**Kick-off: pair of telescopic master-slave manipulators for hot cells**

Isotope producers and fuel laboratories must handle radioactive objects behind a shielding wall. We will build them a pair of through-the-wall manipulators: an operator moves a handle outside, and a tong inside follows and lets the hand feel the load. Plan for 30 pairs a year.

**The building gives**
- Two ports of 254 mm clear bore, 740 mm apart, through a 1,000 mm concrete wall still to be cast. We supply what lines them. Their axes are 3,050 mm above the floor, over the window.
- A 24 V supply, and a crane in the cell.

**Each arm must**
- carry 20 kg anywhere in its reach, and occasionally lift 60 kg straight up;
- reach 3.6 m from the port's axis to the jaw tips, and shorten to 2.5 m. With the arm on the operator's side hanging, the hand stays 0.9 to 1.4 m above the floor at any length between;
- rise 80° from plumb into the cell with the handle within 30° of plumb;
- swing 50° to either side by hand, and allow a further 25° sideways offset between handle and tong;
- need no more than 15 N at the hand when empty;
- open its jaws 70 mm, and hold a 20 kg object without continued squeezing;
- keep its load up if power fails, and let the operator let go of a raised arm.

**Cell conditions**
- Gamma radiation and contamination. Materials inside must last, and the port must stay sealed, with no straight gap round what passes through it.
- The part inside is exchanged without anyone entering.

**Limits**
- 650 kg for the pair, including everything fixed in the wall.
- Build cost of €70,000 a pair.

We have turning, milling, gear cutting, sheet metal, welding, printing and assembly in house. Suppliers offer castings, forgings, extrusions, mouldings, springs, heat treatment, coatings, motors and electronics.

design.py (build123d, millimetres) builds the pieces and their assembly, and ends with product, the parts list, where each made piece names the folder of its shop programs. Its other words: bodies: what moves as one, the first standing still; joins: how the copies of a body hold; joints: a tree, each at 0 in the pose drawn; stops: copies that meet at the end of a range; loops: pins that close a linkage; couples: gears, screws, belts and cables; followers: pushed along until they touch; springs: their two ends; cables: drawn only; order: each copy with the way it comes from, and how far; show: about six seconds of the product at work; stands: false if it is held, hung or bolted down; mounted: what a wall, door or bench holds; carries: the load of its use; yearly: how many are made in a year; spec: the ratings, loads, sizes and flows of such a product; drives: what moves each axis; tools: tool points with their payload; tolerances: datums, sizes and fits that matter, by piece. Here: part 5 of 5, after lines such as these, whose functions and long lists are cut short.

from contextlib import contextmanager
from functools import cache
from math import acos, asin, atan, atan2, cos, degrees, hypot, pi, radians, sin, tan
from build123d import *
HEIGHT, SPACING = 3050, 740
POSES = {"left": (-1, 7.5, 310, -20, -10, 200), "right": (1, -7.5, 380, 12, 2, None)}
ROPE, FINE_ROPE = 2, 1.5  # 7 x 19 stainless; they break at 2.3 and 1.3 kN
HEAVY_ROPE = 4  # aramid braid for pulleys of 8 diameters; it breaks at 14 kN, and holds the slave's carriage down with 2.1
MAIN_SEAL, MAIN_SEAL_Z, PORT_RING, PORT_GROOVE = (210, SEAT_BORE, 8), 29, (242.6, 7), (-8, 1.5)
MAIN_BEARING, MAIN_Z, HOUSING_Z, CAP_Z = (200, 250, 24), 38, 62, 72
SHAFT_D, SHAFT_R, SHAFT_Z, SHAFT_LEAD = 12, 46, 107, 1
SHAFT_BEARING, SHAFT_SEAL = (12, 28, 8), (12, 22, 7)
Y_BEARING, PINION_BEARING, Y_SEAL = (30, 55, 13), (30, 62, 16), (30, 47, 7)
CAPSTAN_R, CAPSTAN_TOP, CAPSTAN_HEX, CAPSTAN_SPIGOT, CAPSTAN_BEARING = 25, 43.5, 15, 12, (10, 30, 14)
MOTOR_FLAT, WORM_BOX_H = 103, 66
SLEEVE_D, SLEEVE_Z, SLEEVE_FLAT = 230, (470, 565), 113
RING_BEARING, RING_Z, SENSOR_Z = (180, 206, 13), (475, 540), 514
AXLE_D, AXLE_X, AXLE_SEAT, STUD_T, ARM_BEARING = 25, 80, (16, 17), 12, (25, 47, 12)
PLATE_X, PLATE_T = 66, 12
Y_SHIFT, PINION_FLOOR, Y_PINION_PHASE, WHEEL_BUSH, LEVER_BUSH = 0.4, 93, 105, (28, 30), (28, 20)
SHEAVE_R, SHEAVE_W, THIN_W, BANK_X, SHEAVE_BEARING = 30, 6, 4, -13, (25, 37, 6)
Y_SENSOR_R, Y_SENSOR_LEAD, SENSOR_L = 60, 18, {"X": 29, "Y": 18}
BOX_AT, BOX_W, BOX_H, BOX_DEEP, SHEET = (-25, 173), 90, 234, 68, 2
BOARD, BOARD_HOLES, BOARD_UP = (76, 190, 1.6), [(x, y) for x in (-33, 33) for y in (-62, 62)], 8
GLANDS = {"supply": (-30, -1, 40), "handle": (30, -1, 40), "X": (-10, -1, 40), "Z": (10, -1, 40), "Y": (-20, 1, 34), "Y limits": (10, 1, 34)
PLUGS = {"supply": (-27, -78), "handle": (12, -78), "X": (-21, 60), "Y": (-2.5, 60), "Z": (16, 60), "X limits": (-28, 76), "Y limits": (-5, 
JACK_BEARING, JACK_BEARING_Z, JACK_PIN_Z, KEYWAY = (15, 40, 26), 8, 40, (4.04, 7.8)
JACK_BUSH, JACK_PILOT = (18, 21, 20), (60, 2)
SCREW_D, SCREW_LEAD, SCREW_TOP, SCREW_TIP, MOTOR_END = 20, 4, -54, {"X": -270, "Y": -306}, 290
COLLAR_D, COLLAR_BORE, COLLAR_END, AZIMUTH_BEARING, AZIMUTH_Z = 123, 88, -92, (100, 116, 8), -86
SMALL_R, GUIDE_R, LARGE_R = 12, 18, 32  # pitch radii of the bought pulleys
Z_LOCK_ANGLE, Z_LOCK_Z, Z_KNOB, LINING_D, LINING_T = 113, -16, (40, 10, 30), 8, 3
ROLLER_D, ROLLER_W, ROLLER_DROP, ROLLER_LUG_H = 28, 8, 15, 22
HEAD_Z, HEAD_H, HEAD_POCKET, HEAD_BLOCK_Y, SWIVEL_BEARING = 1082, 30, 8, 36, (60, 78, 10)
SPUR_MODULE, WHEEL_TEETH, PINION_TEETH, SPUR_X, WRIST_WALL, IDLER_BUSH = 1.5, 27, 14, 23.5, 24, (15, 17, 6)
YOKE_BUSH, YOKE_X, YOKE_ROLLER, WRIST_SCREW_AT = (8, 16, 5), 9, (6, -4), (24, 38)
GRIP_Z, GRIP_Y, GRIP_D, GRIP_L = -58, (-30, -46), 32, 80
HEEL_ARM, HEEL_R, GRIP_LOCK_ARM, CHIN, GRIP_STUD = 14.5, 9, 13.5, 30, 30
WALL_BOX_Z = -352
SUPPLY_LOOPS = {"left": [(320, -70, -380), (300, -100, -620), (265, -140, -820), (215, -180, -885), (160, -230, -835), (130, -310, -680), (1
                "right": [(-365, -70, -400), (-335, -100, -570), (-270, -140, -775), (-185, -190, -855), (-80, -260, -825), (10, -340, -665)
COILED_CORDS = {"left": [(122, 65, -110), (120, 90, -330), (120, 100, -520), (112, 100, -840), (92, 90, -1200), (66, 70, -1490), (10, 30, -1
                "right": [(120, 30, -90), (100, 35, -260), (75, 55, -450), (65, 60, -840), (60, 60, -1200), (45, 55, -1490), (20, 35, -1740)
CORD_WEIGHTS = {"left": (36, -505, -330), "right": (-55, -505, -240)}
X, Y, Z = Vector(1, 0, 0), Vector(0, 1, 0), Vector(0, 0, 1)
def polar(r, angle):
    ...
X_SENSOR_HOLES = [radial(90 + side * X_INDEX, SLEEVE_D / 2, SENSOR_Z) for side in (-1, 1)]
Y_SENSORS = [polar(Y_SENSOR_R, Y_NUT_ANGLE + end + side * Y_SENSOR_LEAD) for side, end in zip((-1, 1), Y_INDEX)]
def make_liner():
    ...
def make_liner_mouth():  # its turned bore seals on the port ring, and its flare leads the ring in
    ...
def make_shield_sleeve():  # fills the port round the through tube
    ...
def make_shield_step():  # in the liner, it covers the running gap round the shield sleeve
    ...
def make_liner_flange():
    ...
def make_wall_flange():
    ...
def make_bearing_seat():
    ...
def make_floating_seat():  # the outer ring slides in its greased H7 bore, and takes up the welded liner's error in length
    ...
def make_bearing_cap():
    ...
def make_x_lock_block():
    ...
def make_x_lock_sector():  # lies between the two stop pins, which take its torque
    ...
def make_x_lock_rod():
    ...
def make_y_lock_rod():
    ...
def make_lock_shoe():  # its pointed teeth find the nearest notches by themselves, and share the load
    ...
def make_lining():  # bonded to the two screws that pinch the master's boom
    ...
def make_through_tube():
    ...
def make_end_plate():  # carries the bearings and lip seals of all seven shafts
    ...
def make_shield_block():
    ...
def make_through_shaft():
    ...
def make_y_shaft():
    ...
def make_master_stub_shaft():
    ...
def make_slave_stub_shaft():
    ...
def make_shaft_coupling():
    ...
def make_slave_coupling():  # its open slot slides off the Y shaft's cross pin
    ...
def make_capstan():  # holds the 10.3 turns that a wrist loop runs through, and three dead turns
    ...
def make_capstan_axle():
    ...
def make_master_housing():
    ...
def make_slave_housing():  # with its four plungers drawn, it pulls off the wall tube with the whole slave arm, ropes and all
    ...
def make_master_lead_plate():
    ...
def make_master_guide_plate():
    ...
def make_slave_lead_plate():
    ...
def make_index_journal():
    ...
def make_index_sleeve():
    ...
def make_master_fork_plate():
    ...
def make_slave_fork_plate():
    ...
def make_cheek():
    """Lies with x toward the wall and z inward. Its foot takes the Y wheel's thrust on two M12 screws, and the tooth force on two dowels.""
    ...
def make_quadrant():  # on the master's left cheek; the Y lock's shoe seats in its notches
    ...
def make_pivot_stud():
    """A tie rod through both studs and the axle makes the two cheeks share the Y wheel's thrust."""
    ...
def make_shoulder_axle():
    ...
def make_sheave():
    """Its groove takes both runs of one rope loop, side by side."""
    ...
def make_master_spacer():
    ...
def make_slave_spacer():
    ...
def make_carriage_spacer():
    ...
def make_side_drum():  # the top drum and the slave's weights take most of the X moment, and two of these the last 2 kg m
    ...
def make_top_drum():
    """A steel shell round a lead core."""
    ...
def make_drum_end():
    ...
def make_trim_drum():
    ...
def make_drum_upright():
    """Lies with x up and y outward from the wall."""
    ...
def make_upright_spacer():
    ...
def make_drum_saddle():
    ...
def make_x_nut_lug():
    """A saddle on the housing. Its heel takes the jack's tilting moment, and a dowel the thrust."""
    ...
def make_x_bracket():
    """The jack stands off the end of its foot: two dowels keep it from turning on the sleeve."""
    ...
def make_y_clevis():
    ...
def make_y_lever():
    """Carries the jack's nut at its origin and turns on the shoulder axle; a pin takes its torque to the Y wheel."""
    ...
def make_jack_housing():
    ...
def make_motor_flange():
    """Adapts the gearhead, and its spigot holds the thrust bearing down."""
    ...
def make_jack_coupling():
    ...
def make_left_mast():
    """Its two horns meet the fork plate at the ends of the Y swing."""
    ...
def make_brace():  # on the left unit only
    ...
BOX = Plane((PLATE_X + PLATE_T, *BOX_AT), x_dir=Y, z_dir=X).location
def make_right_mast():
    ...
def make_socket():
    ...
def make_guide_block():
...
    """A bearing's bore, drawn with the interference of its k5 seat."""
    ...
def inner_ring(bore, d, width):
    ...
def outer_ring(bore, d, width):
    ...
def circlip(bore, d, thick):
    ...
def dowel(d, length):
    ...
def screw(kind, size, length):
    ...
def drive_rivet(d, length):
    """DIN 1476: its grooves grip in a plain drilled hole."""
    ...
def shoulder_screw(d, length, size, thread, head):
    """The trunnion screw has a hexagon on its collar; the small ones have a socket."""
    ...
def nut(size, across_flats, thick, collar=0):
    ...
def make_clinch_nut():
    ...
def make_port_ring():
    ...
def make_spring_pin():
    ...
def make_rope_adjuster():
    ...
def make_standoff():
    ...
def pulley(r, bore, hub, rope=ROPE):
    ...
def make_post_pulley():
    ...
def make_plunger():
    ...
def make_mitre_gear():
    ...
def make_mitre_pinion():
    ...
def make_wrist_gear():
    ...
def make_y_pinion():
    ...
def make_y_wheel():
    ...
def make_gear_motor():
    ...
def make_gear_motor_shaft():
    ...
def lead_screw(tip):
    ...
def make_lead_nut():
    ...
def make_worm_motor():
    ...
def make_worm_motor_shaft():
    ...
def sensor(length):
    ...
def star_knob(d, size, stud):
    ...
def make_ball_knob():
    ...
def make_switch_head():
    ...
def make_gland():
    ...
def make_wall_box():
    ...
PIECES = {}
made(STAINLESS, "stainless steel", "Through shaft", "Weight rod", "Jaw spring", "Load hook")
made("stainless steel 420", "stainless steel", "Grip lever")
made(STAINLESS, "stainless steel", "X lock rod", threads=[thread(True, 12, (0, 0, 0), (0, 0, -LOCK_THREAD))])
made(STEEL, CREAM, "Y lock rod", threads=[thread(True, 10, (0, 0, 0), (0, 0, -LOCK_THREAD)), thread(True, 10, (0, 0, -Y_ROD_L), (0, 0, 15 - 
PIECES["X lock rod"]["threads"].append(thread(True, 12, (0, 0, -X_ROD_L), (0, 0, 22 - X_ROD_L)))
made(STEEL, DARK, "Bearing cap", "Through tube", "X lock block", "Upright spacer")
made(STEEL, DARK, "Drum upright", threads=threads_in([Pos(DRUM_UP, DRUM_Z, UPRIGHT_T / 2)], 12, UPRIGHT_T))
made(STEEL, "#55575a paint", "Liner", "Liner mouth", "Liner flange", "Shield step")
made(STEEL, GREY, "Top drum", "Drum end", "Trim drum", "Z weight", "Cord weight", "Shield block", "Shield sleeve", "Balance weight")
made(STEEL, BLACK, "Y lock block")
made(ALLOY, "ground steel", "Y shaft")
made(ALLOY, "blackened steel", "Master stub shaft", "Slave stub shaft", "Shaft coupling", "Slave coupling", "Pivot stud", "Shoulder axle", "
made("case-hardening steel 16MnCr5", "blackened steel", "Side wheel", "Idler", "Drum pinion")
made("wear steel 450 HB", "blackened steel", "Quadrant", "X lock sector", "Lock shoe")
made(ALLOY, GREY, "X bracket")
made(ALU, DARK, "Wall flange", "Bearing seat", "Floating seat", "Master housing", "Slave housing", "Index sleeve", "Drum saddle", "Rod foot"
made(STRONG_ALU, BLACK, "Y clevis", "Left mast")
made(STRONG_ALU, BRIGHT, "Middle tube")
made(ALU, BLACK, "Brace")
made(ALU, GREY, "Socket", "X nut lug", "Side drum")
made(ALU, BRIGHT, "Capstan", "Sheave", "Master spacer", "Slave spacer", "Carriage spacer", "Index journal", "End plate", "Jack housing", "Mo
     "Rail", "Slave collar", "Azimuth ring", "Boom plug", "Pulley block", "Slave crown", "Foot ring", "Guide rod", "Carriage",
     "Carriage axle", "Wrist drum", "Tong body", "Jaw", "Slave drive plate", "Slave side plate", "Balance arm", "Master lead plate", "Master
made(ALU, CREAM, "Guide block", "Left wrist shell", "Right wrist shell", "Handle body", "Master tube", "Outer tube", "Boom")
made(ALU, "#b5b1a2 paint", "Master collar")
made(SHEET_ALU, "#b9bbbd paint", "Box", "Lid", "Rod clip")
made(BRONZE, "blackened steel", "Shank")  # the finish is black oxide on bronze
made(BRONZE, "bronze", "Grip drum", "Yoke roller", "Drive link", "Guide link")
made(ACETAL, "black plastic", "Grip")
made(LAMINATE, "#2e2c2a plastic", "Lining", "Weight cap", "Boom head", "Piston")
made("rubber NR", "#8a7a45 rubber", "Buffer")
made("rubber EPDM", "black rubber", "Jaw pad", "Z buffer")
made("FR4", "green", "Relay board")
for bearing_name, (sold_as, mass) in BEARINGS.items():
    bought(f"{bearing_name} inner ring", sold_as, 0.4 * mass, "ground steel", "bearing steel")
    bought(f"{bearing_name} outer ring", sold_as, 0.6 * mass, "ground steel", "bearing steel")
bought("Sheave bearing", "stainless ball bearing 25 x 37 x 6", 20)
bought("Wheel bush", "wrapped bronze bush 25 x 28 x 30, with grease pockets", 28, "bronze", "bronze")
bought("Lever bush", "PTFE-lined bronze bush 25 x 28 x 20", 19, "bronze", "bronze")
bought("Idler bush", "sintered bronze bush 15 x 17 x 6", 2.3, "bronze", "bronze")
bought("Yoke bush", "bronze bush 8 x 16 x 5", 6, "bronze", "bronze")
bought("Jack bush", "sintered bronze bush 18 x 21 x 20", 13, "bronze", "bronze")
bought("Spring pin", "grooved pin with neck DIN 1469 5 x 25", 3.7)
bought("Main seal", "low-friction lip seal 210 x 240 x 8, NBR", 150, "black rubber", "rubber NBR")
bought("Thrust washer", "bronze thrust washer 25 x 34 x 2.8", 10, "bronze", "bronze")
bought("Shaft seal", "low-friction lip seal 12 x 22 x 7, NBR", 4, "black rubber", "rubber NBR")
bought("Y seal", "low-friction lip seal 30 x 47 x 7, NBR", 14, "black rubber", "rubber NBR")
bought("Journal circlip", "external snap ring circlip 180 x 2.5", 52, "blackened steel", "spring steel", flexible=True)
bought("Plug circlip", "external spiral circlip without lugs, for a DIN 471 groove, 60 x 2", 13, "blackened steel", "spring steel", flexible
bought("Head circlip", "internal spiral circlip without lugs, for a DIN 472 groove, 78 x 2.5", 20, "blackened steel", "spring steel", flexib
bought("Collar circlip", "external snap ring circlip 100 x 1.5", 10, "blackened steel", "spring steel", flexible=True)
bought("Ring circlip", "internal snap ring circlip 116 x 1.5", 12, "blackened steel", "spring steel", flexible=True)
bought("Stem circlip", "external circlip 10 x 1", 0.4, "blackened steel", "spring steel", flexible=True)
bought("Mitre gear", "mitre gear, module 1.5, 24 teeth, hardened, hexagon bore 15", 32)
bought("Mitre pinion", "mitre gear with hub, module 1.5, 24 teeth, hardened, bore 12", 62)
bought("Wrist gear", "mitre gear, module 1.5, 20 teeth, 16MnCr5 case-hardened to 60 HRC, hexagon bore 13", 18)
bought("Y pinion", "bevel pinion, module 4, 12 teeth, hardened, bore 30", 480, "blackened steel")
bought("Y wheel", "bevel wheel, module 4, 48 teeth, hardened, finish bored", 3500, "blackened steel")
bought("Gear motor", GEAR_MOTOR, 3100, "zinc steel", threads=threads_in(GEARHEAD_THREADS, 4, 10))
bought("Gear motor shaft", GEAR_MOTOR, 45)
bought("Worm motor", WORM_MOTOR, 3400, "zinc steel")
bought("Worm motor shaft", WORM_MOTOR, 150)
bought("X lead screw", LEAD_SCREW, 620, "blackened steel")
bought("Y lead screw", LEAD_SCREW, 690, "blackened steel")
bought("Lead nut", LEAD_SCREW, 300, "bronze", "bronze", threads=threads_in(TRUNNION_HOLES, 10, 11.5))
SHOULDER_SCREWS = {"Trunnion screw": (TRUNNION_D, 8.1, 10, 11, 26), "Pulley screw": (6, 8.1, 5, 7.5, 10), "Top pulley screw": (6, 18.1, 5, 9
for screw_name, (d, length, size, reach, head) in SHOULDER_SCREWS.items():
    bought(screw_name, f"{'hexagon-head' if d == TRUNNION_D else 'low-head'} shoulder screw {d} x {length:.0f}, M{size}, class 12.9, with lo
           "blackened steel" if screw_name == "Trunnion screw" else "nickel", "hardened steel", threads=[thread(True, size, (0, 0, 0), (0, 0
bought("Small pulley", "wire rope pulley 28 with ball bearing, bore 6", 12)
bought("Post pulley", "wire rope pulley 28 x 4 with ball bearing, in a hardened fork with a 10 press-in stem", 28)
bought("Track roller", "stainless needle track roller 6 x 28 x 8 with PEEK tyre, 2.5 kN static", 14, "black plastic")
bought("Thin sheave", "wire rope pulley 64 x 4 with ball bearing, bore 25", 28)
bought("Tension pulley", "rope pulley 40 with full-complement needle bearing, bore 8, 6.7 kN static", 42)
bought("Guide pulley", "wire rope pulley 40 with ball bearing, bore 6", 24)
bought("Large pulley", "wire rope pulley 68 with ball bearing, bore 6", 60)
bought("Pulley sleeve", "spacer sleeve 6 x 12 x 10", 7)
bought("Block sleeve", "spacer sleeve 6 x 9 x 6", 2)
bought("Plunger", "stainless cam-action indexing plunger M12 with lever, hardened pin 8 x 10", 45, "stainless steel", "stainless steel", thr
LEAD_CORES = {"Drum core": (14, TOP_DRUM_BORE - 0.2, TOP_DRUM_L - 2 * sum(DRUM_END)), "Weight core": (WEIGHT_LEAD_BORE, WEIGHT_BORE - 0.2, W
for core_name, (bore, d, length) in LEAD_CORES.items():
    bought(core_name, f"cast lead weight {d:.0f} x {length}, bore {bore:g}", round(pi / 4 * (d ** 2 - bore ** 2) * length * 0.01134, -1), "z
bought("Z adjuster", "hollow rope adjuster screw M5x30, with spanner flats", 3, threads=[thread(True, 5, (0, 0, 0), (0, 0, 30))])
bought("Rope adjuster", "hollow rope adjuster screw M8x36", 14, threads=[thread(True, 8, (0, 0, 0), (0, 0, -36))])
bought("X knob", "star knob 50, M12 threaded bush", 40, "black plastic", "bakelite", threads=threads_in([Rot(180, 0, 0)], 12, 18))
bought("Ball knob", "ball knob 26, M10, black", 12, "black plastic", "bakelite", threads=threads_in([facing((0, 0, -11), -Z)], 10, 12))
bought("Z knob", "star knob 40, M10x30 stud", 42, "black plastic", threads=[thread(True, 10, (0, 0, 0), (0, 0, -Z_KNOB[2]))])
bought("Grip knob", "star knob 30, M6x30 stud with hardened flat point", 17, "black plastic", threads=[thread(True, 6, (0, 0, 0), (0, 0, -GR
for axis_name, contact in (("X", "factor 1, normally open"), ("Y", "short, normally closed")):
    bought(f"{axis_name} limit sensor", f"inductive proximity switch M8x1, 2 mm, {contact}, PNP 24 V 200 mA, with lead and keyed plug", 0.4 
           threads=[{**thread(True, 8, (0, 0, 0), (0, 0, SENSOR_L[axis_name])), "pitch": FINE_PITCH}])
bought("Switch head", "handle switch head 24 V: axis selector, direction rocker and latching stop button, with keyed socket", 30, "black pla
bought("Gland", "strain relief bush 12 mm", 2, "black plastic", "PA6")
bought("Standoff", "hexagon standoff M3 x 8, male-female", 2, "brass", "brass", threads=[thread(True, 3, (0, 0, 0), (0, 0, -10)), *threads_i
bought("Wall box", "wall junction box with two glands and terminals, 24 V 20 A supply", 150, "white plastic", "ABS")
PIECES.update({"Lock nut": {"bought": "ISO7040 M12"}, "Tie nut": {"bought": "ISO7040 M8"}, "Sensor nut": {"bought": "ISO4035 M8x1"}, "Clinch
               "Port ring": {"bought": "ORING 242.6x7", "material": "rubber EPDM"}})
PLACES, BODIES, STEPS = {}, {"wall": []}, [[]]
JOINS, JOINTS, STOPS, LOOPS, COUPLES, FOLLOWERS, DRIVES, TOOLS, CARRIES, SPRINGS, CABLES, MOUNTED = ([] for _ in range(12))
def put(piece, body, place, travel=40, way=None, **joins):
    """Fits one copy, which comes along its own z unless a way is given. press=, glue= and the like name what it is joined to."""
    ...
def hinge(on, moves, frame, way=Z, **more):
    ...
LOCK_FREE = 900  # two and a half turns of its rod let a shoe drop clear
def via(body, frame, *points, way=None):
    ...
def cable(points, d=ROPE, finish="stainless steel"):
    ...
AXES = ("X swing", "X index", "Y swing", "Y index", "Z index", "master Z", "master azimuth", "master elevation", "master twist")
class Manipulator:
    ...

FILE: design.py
    def wire(self):
        frame, fork, end, body, sleeve = self.shoulder["master"], self.fork["master"], self.end["master"], self("master arm"), self("sleeve")
        box = frame * BOX

        def from_box(name):
            (x, y), (_, side, z) = PLUGS[name], GLANDS[name]
            return via(body, box, (x, y, SHEET + BOARD_UP + 8), way=Z) + via(body, box * gland_place(name), (0, 0, -7), (0, 0, 15), way=Z)

        def to_motor(axis):
            place = PLACES["Gear motor"][-2 if axis == "X" else -1]
            return via(self(axis, "jack"), place, (0, 60, MOTOR_END - 24), way=Z) + via(self(axis, "jack"), place, (0, 28, MOTOR_END + 6), way=-Y)

        outlet = (-28 if self.name == "left" else 0, 57, 25)
        cable(from_box("supply") + via(body, frame, (125, -35, -20), (120, 60, -100)) + via("wall", self.origin, *SUPPLY_LOOPS[self.name][::-1])
              + via("wall", WALL_BOX, Vector(outlet) + (0, 24, 24), way=-Z) + via("wall", WALL_BOX, outlet, way=-Y), 7, "grey rubber")
        cable(from_box("Y") + via(body, frame, (114, -45, 380), (92, -56, 440), (20, -66, 456)) + to_motor("Y"), 6, "dark grey rubber")
        trunk = from_box("Y limits") + via(body, frame, (114, -30, 390), (95, -44, 432), (0, -44, 432), (-66, -52, 428), (-86, -66, 380), (-86, -56, 290), (-86, -60, 190), (-92, -48, 110))
        for lead, (y, z) in zip((trunk, trunk[-1:] + via(body, frame, (-90, -62, 0))), Y_SENSORS):
            cable(lead + via(body, frame, (-PLATE_X - SENSOR_L["Y"] - 3, y - 3, z), way=Y), 4, "dark grey rubber")
        trunk = from_box("X") + via(body, frame, (128, -20, 32), (135, 10, 0)) + via(sleeve, fork, (128, -20, 620))
        jack = PLACES["Gear motor"][-2]
        cable(trunk + via(sleeve, fork, (90, -150, 560), (0, -225, 480)) + via(self("X jack"), jack, (0, 58, 80), (0, 45, 200)) + to_motor("X"), 6, "dark grey rubber")
        for place in X_SENSOR_HOLES:
            cable(trunk[-1:] + via(sleeve, fork, (135, 40, 560), (110, 140, SENSOR_Z + 20)) + via(sleeve, fork * place, (0, 0, 40), (0, 0, 10), way=-Z), 3, "dark grey rubber")
        cable(from_box("Z") + via(body, frame, (125, 30, 25)) + via(sleeve, fork, (120, 90, 590)) + via(self("wall tube"), end, (40, 190, 450), (-40, 175, 360))
              + via(self("wall tube"), self.station("master", "Z index"), (-175, 44, MOTOR_FLAT - SHAFT_R + 36), way=X), 6, "dark grey rubber")
        x, y, z = CORD_WEIGHTS[self.name]
        eye = self.origin * Pos(x, y, -(SLEEVE_D ** 2 / 4 - x ** 2) ** 0.5)
        put("Cord weight", self("cord weight"), self.origin * Pos(x, y, z), -40)
        hinge(sleeve, self("cord weight"), eye, Y, slack=True)
        cable(via(sleeve, eye, (0, 0, 0), way=-Z) + via(self("cord weight"), self.origin, (x, y, z), way=-Z), 1.5, "grey rubber")
        line = Edge.make_spline([Vector(point) for point in COILED_CORDS[self.name]])
        coils = [line.position_at(1 - (1 - k / 180) ** 1.35 * 0.99) + Vector(polar(10.5, 120 * k)) for k in range(177)]
        hand = self.hand["master"]
        cable(from_box("handle") + via(body, frame, (130, 20, -30), *coils) + via(self("master boom"), self.wrist["master"], (10, 55, 20))
              + via(self("master hand"), hand, (45, 35, -60), (45, 0, -105), (45, -35, -90)) + via(self("master hand"), hand, (18, sum(GRIP_Y) / 2, GRIP_Z), way=-X), 4, "black rubber")


WALL_BOX = Pos(0, 0, HEIGHT + WALL_BOX_Z) * Rot(90, 0, 0)
MOUNTED.append(put("Wall box", "wall", WALL_BOX))
UNITS = [Manipulator(name) for name in POSES]
POSE = {unit(name): 0 for unit in UNITS for name in AXES}


def move(seconds, **to):
    POSE.update({unit(name.replace("_", " ")): value[k] if isinstance(value, tuple) else value for k, unit in enumerate(UNITS) for name, value in to.items()})
    return {"move": dict(POSE), "seconds": seconds}


if __name__ == "__main__":
    def copies(piece, shape):
        return [place * shape for place in PLACES[piece]]

    assembly = Compound(children=[
        *copies("Liner", make_liner()),  # Liner
        *copies("Liner flange", make_liner_flange()),  # Liner flange
        *copies("Through tube", make_through_tube()),  # Through tube
        *copies("Shield block", make_shield_block()),  # Shield block
        *copies("End plate", make_end_plate()),  # End plate
        *copies("Y shaft", make_y_shaft()),  # Y shaft
        *copies("Through shaft", make_through_shaft()),  # Through shaft
        *copies("Wall flange", make_wall_flange()),  # Wall flange
        *copies("Bearing seat", make_bearing_seat()),  # Bearing seat
        *copies("Floating seat", make_floating_seat()),  # Floating seat
        *copies("Master stub shaft", make_master_stub_shaft()),  # Master stub shaft
        *copies("Shaft coupling", make_shaft_coupling()),  # Shaft coupling
        *copies("Slave coupling", make_slave_coupling()),  # Slave coupling
        *copies("Master housing", make_master_housing()),  # Master housing
        *copies("Capstan", make_capstan()),  # Capstan
        *copies("Capstan axle", make_capstan_axle()),  # Capstan axle
        *copies("Index journal", make_index_journal()),  # Index journal
        *copies("Index sleeve", make_index_sleeve()),  # Index sleeve
        *copies("Bearing cap", make_bearing_cap()),  # Bearing cap
        *copies("Master fork plate", make_master_fork_plate()),  # Master fork plate
        *copies("Cheek", make_cheek()),  # Cheek
        *copies("Slave stub shaft", make_slave_stub_shaft()),  # Slave stub shaft
        *copies("Slave housing", make_slave_housing()),  # Slave housing
        *copies("Slave fork plate", make_slave_fork_plate()),  # Slave fork plate
        *copies("Middle tube", make_middle_tube()),  # Middle tube
        *copies("Rail", make_rail()),  # Rail
        *copies("Slave collar", make_slave_collar()),  # Slave collar
        *copies("Azimuth ring", make_azimuth_ring()),  # Azimuth ring
        *copies("Pulley block", make_pulley_block()),  # Pulley block
        *copies("Boom plug", make_boom_plug()),  # Boom plug
        *copies("Boom head", make_boom_head()),  # Boom head
        *copies("Boom", make_boom()),  # Boom
        *copies("Yoke", make_yoke()),  # Yoke
        *copies("Yoke roller", make_yoke_roller()),  # Yoke roller
        *copies("Shank", make_shank()),  # Shank
        *copies("Yoke pin", make_yoke_pin()),  # Yoke pin
        *copies("Side wheel", make_side_wheel()),  # Side wheel
        *copies("Right wrist shell", make_right_wrist_shell()),  # Right wrist shell
        *copies("Idler", make_idler()),  # Idler
        *copies("Drum pinion", make_drum_pinion()),  # Drum pinion
        *copies("Wrist drum", make_wrist_drum()),  # Wrist drum
        *copies("Grip drum", make_grip_drum()),  # Grip drum
        *copies("Left wrist shell", make_left_wrist_shell()),  # Left wrist shell
        *copies("Tong body", make_tong_body()),  # Tong body
        *copies("Drive link", make_drive_link()),  # Drive link
        *copies("Guide link", make_guide_link()),  # Guide link
        *copies("Jaw", make_jaw()),  # Jaw
        *copies("Jaw pad", make_jaw_pad()),  # Jaw pad
        *copies("Jaw spring", make_jaw_spring()),  # Jaw spring
        *copies("Foot ring", make_foot_ring()),  # Foot ring
        *copies("Piston", make_piston()),  # Piston
        *copies("Guide rod", make_guide_rod()),  # Guide rod
        *copies("Carriage axle", make_carriage_axle()),  # Carriage axle
        *copies("Carriage spacer", make_carriage_spacer()),  # Carriage spacer
        *copies("Carriage", make_carriage()),  # Carriage
        *copies("Outer tube", make_outer_tube()),  # Outer tube
        *copies("Slave drive plate", make_slave_drive_plate()),  # Slave drive plate
        *copies("Shoulder axle", make_shoulder_axle()),  # Shoulder axle
        *copies("Sheave", make_sheave()),  # Sheave
        *copies("Slave spacer", make_slave_spacer()),  # Slave spacer
        *copies("Slave side plate", make_slave_side_plate()),  # Slave side plate
        *copies("Slave crown", make_slave_crown()),  # Slave crown
        *copies("Pivot stud", make_pivot_stud()),  # Pivot stud
        *copies("Master tube", make_master_tube()),  # Master tube
        *copies("Master collar", make_master_collar()),  # Master collar
        *copies("Handle body", make_handle_body()),  # Handle body
        *copies("Grip lever", make_grip_lever()),  # Grip lever
        *copies("Grip", make_grip()),  # Grip
        *copies("Socket", make_socket()),  # Socket
        *copies("Guide block", make_guide_block()),  # Guide block
        *copies("Left mast", make_left_mast()),  # Left mast
        *copies("Y lever", make_y_lever()),  # Y lever
        *copies("Master spacer", make_master_spacer()),  # Master spacer
        *copies("Right mast", make_right_mast()),  # Right mast
        *copies("X lock block", make_x_lock_block()),  # X lock block
        *copies("X lock rod", make_x_lock_rod()),  # X lock rod
        *copies("Drum saddle", make_drum_saddle()),  # Drum saddle
        *copies("Drum upright", make_drum_upright()),  # Drum upright
        *copies("Upright spacer", make_upright_spacer()),  # Upright spacer
        *copies("Side drum", make_side_drum()),  # Side drum
        *copies("X nut lug", make_x_nut_lug()),  # X nut lug
        *copies("X bracket", make_x_bracket()),  # X bracket
        *copies("Jack coupling", make_jack_coupling()),  # Jack coupling
        *copies("Jack housing", make_jack_housing()),  # Jack housing
        *copies("Motor flange", make_motor_flange()),  # Motor flange
        *copies("Y lock block", make_y_lock_block()),  # Y lock block
        *copies("Quadrant", make_quadrant()),  # Quadrant
        *copies("Rod clip", make_rod_clip()),  # Rod clip
        *copies("Y lock rod", make_y_lock_rod()),  # Y lock rod
        *copies("Y clevis", make_y_clevis()),  # Y clevis
        *copies("Brace", make_brace()),  # Brace
        *copies("Top drum", make_top_drum()),  # Top drum
        *copies("Trim drum", make_trim_drum()),  # Trim drum
        *copies("Rod foot", make_rod_foot()),  # Rod foot
        *copies("Weight rod", make_weight_rod()),  # Weight rod
        *copies("Z weight", make_z_weight()),  # Z weight
        *copies("Weight cap", make_weight_cap()),  # Weight cap
        *copies("Buffer", make_buffer()),  # Buffer
        *copies("Z buffer", make_z_buffer()),  # Z buffer
        *copies("Rod top", make_rod_top()),  # Rod top
        *copies("Lining", make_lining()),  # Lining
        *copies("Box", make_box()),  # Box
        *copies("Relay board", make_relay_board()),  # Relay board
        *copies("Lid", make_lid()),  # Lid
        *copies("Cord weight", make_cord_weight()),  # Cord weight
        *copies("Liner mouth", make_liner_mouth()),  # Liner mouth
        *copies("Shield sleeve", make_shield_sleeve()),  # Shield sleeve
        *copies("Shield step", make_shield_step()),  # Shield step
        *copies("Master lead plate", make_master_lead_plate()),  # Master lead plate
        *copies("Master guide plate", make_master_guide_plate()),  # Master guide plate
        *copies("Slave lead plate", make_slave_lead_plate()),  # Slave lead plate
        *copies("X lock sector", make_x_lock_sector()),  # X lock sector
        *copies("Lock shoe", make_lock_shoe()),  # Lock shoe
        *copies("Drum end", make_drum_end()),  # Drum end
        *copies("Balance arm", make_balance_arm()),  # Balance arm
        *copies("Balance weight", make_balance_weight()),  # Balance weight
        *copies("Load hook", make_load_hook()),  # Load hook
        *copies("Post pulley", make_post_pulley()),  # Post pulley
        *copies("Plunger", make_plunger()),  # Plunger
        *copies("Wall box", make_wall_box()),  # Wall box
        *copies("Y seal", ring(*Y_SEAL)),  # Y seal
        *copies("Shaft seal", ring(*SHAFT_SEAL)),  # Shaft seal
        *copies("Y bearing inner ring", inner_ring(*Y_BEARING)),  # Y bearing inner ring
        *copies("Y bearing outer ring", outer_ring(*Y_BEARING)),  # Y bearing outer ring
        *copies("Shaft bearing inner ring", inner_ring(*SHAFT_BEARING)),  # Shaft bearing inner ring
        *copies("Shaft bearing outer ring", outer_ring(*SHAFT_BEARING)),  # Shaft bearing outer ring
        *copies("Mitre pinion", make_mitre_pinion()),  # Mitre pinion
        *copies("Main seal", ring(*MAIN_SEAL)),  # Main seal
        *copies("Main bearing inner ring", inner_ring(*MAIN_BEARING)),  # Main bearing inner ring
        *copies("Main bearing outer ring", outer_ring(*MAIN_BEARING)),  # Main bearing outer ring
        *copies("Mitre gear", make_mitre_gear()),  # Mitre gear
        *copies("Capstan bearing inner ring", inner_ring(*CAPSTAN_BEARING)),  # Capstan bearing inner ring
        *copies("Capstan bearing outer ring", outer_ring(*CAPSTAN_BEARING)),  # Capstan bearing outer ring
        *copies("Ring bearing inner ring", inner_ring(*RING_BEARING)),  # Ring bearing inner ring
        *copies("Ring bearing outer ring", outer_ring(*RING_BEARING)),  # Ring bearing outer ring
        *copies("Journal circlip", circlip(177, 187, 2.45)),  # Journal circlip
        *copies("Pinion bearing inner ring", inner_ring(*PINION_BEARING)),  # Pinion bearing inner ring
        *copies("Pinion bearing outer ring", outer_ring(*PINION_BEARING)),  # Pinion bearing outer ring
        *copies("Y pinion", make_y_pinion()),  # Y pinion
        *copies("Drive rivet 3x6", drive_rivet(3, 6)),  # Drive rivet 3x6
        *copies("Ring circlip", circlip(112, 118, 1.45)),  # Ring circlip
        *copies("Azimuth bearing inner ring", inner_ring(*AZIMUTH_BEARING)),  # Azimuth bearing inner ring
        *copies("Azimuth bearing outer ring", outer_ring(*AZIMUTH_BEARING)),  # Azimuth bearing outer ring
        *copies("Collar circlip", circlip(98, 104, 1.45)),  # Collar circlip
        *copies("Small pulley", pulley(SMALL_R, 6, 6)),  # Small pulley
        *copies("Guide pulley", pulley(GUIDE_R, 6, 8)),  # Guide pulley
        *copies("Pulley screw", shoulder_screw(*SHOULDER_SCREWS["Pulley screw"])),  # Pulley screw
        *copies("Swivel bearing inner ring", inner_ring(*SWIVEL_BEARING)),  # Swivel bearing inner ring
        *copies("Swivel bearing outer ring", outer_ring(*SWIVEL_BEARING)),  # Swivel bearing outer ring
        *copies("Head circlip", circlip(69, 81, 2.5)),  # Head circlip
        *copies("Plug circlip", circlip(57, 67, 1.95)),  # Plug circlip
        *copies("Block sleeve", ring(6.1, 9, 6, -3)),  # Block sleeve
        *copies("Z adjuster", ring(ROPE + 0.3, 5, 30)),  # Z adjuster
        *copies("Wrist gear", make_wrist_gear()),  # Wrist gear
        *copies("Stem circlip", circlip(9, 16, 1)),  # Stem circlip
        *copies("Yoke bush", bush(*YOKE_BUSH)),  # Yoke bush
        *copies("Idler bush", bush(*IDLER_BUSH)),  # Idler bush
        *copies("Link screw", shoulder_screw(*SHOULDER_SCREWS["Link screw"])),  # Link screw
        *copies("Spring pin", make_spring_pin()),  # Spring pin
        *copies("Tension pulley", pulley(GUIDE_R, 8.05, 8, HEAVY_ROPE)),  # Tension pulley
        *copies("Rope adjuster", make_rope_adjuster()),  # Rope adjuster
        *copies("Thin sheave", pulley(SHEAVE_R, gripping(AXLE_D), THIN_W)),  # Thin sheave
        *copies("Arm bearing inner ring", inner_ring(*ARM_BEARING)),  # Arm bearing inner ring
        *copies("Arm bearing outer ring", outer_ring(*ARM_BEARING)),  # Arm bearing outer ring
        *copies("Y wheel", make_y_wheel()),  # Y wheel
        *copies("Wheel bush", bush(AXLE_D, *WHEEL_BUSH)),  # Wheel bush
        *copies("Sheave bearing", ring(gripping(AXLE_D), *SHEAVE_BEARING[1:], -SHEAVE_W / 2)),  # Sheave bearing
        *copies("Switch head", make_switch_head()),  # Switch head
        *copies("Grip knob", star_knob(30, 6, GRIP_STUD)),  # Grip knob
        *copies("Drive rivet 4x6", drive_rivet(4, 6)),  # Drive rivet 4x6
        *copies("Thrust washer", ring(AXLE_D + 0.2, 34, 2.8)),  # Thrust washer
        *copies("Lever bush", bush(AXLE_D, *LEVER_BUSH)),  # Lever bush
        *copies("Worm motor", make_worm_motor()),  # Worm motor
        *copies("Worm motor shaft", make_worm_motor_shaft()),  # Worm motor shaft
        *copies("X knob", star_knob(50, 12, 0)),  # X knob
        *copies("X limit sensor", sensor(SENSOR_L["X"])),  # X limit sensor
        *copies("X lead screw", lead_screw(SCREW_TIP["X"])),  # X lead screw
        *copies("Jack bearing inner ring", inner_ring(*JACK_BEARING)),  # Jack bearing inner ring
        *copies("Jack bearing outer ring", outer_ring(*JACK_BEARING)),  # Jack bearing outer ring
        *copies("Gear motor", make_gear_motor()),  # Gear motor
        *copies("Gear motor shaft", make_gear_motor_shaft()),  # Gear motor shaft
        *copies("Lead nut", make_lead_nut()),  # Lead nut
        *copies("Trunnion screw", shoulder_screw(*SHOULDER_SCREWS["Trunnion screw"])),  # Trunnion screw
        *copies("Y limit sensor", sensor(SENSOR_L["Y"])),  # Y limit sensor
        *copies("Drive rivet 3x4", drive_rivet(3, 4)),  # Drive rivet 3x4
        *copies("Ball knob", make_ball_knob()),  # Ball knob
        *copies("Y lead screw", lead_screw(SCREW_TIP["Y"])),  # Y lead screw
        *copies("Large pulley", pulley(LARGE_R, 6, 8)),  # Large pulley
        *copies("Pulley sleeve", ring(6.1, 12, 10)),  # Pulley sleeve
        *copies("Top pulley screw", shoulder_screw(*SHOULDER_SCREWS["Top pulley screw"])),  # Top pulley screw
        *copies("Z knob", star_knob(*Z_KNOB)),  # Z knob
        *copies("Gland", make_gland()),  # Gland
        *copies("Standoff", make_standoff()),  # Standoff
        *copies("Track roller", ring(6.03, ROLLER_D, ROLLER_W, -ROLLER_W / 2)),  # Track roller
        *copies("Jack bush", bush(*JACK_BUSH)),  # Jack bush
        *copies("Drum core", ring(*LEAD_CORES["Drum core"])),  # Drum core
        *copies("Weight core", ring(*LEAD_CORES["Weight core"])),  # Weight core
        *copies("Tie nut", nut(8, 13, 6.8, 9.2)),  # Tie nut
        *copies("Stud M8x218", screw("stud", 8, 218)),  # Stud M8x218
        *copies("Dowel 4x6", dowel(4, 6)),  # Dowel 4x6
        *copies("Dowel 12x20", dowel(12, 20)),  # Dowel 12x20
        *copies("Cap screw M12x25", screw("cap", 12, 25)),  # Cap screw M12x25
        *copies("Flat screw M4x20", screw("flat", 4, 20)),  # Flat screw M4x20
        *copies("Flat screw M6x20", screw("flat", 6, 20)),  # Flat screw M6x20
        *copies("Flat screw M8x12", screw("flat", 8, 12)),  # Flat screw M8x12
        *copies("Flat screw M8x45", screw("flat", 8, 45)),  # Flat screw M8x45
        *copies("Flat screw M12x100", screw("flat", 12, 100)),  # Flat screw M12x100
        *copies("Button screw M8x16", screw("button", 8, 16)),  # Button screw M8x16
        *copies("Dowel 4x22", dowel(4, 22)),  # Dowel 4x22
        *copies("Cap screw M10x30", screw("cap", 10, 30)),  # Cap screw M10x30
        *copies("Port ring", make_port_ring()),  # Port ring
        *copies("Dowel 10x48", dowel(10, 48)),  # Dowel 10x48
        *copies("Flat screw M8x25", screw("flat", 8, 25)),  # Flat screw M8x25
        *copies("Flat screw M8x20", screw("flat", 8, 20)),  # Flat screw M8x20
        *copies("Cap screw M6x55", screw("cap", 6, 55)),  # Cap screw M6x55
        *copies("Cap screw M6x45", screw("cap", 6, 45)),  # Cap screw M6x45
        *copies("Cap screw M8x25", screw("cap", 8, 25)),  # Cap screw M8x25
        *copies("Cap screw M6x30", screw("cap", 6, 30)),  # Cap screw M6x30
        *copies("Button screw M5x12", screw("button", 5, 12)),  # Button screw M5x12
        *copies("Button screw M5x16", screw("button", 5, 16)),  # Button screw M5x16
        *copies("Dowel 3x10", dowel(3, 10)),  # Dowel 3x10
        *copies("Dowel 6x20", dowel(6, 20)),  # Dowel 6x20
        *copies("Button screw M5x8", screw("button", 5, 8)),  # Button screw M5x8
        *copies("Dowel 6x50", dowel(6, 50)),  # Dowel 6x50
        *copies("Cap screw M4x35", screw("cap", 4, 35)),  # Cap screw M4x35
        *copies("Cap screw M4x40", screw("cap", 4, 40)),  # Cap screw M4x40
        *copies("Flat screw M4x12", screw("flat", 4, 12)),  # Flat screw M4x12
        *copies("Dowel 3x16", dowel(3, 16)),  # Dowel 3x16
        *copies("Dowel 8x60", dowel(8, 60)),  # Dowel 8x60
        *copies("Cap screw M4x30", screw("cap", 4, 30)),  # Cap screw M4x30
        *copies("Flat screw M4x10", screw("flat", 4, 10)),  # Flat screw M4x10
        *copies("Set screw M6x8", screw("set", 6, 8)),  # Set screw M6x8
        *copies("Dowel 8x20", dowel(8, 20)),  # Dowel 8x20
        *copies("Set screw M8x20", screw("set", 8, 20)),  # Set screw M8x20
        *copies("Flat screw M6x25", screw("flat", 6, 25)),  # Flat screw M6x25
        *copies("Dowel 8x24", dowel(8, 24)),  # Dowel 8x24
        *copies("Dowel 16x40", dowel(16, 40)),  # Dowel 16x40
        *copies("Cap screw M10x35", screw("cap", 10, 35)),  # Cap screw M10x35
        *copies("Cap screw M6x35", screw("cap", 6, 35)),  # Cap screw M6x35
        *copies("Dowel 6x26", dowel(6, 26)),  # Dowel 6x26
        *copies("Stud M8x50", screw("stud", 8, 50)),  # Stud M8x50
        *copies("Button screw M4x12", screw("button", 4, 12)),  # Button screw M4x12
        *copies("Cap screw M5x75", screw("cap", 5, 75)),  # Cap screw M5x75
        *copies("Dowel 10x24", dowel(10, 24)),  # Dowel 10x24
        *copies("Stud M12x132", screw("stud", 12, 132)),  # Stud M12x132
        *copies("Lock nut", nut(12, 18, 10.8, 14.4)),  # Lock nut
        *copies("Cap screw M8x40", screw("cap", 8, 40)),  # Cap screw M8x40
        *copies("Cap screw M12x30", screw("cap", 12, 30)),  # Cap screw M12x30
        *copies("Sensor nut", nut(8, 13, 4)),  # Sensor nut
        *copies("Dowel 6x24", dowel(6, 24)),  # Dowel 6x24
        *copies("Cap screw M6x20", screw("cap", 6, 20)),  # Cap screw M6x20
        *copies("Cap screw M10x40", screw("cap", 10, 40)),  # Cap screw M10x40
        *copies("Flat screw M10x25", screw("flat", 10, 25)),  # Flat screw M10x25
        *copies("Cap screw M5x20", screw("cap", 5, 20)),  # Cap screw M5x20
        *copies("Stud M12x236", screw("stud", 12, 236)),  # Stud M12x236
        *copies("Flat screw M5x20", screw("flat", 5, 20)),  # Flat screw M5x20
        *copies("Set screw M10x16", screw("set", 10, 16)),  # Set screw M10x16
        *copies("Button screw M3x6", screw("button", 3, 6)),  # Button screw M3x6
        *copies("Clinch nut", make_clinch_nut()),  # Clinch nut
        *copies("Button screw M4x8", screw("button", 4, 8)),  # Button screw M4x8
    ])

product = {
    "name": "Pair of through-the-wall telescopic master-slave manipulators",
    "yearly": 30,
    "pieces": PIECES,
    "bodies": BODIES,
    "joins": JOINS,
    # The X and Y locks catch within one degree of any position; the index drives trim the rest.
    # Drums and weights balance both arms to 4 kg m at mid reach: 9 N in the hand at Y 25, and 10 N with the slave indexed out 70 degrees.
    "joints": JOINTS,
    "stops": STOPS,  # the master's stops end the slave's motions too; the three indexes end at limit switches
    "loops": LOOPS,
    "couples": COUPLES,
    "followers": FOLLOWERS,
    "springs": SPRINGS,
    "drives": DRIVES,  # with the slave level, fully out and loaded, its greased piston and its rollers ask 650 N of the Z drive
    "tools": TOOLS,
    "carries": CARRIES,
    # One rail a unit: 24 V, fused at 10 A, from the wall box by the grey cable (2 x 2.5 mm2) to J1 and fuse F1 of the relay board.
    # The stop button in the handle holds relay K7 in; K7 feeds all three drives. One axis runs at a time.
    # X motor, 7.8 A: relays K1 and K2, plug J2, 2 x 1.5 mm2. Its two limit sensors: plug J5, in series with the coils.
    # Y motor, 7.8 A: relays K3 and K4, plug J3, 2 x 1.5 mm2. Its two limit sensors: plug J6.
    # Z motor, 7.8 A: relays K5 and K6, plug J4, 2 x 1.5 mm2. Its cam limit switches: plug J7, in the same cable.
    # Selector, rocker and stop button: plug J8, by the coiled cord. Screws and worm hold the load.
    # Each motor's own electronics start it softly and limit it to 10 A, which the relays bear and which sets its peak torque.
    "cables": CABLES,
    "order": STEPS[0],
    "show": [
        move(0.6, X_lock=LOCK_FREE, Y_lock=LOCK_FREE, Z_lock=90),
        move(0.6, grip=45),
        move(1.3, master_Z=-250, master_elevation=85, Y_swing=-20),
        move(1.3, X_swing=20, master_azimuth=70, master_twist=120, Y_swing=-10),
        move(1.6, X_swing=0, X_index=(6, -6), Y_swing=0, Y_index=50, Z_index=400),
        move(1.3, master_Z=300, master_azimuth=0, master_twist=0, master_elevation=30, grip=0),
    ],
    "stands": False,
    "mounted": MOUNTED,
    "tolerances": {"together": [["Balance arm", "Slave crown"], ["X bracket", "Index sleeve"]]},  # their dowel holes are reamed at assembly, through the first piece into the second
    "spec": {"grams": 650000, "volts": 24},
}
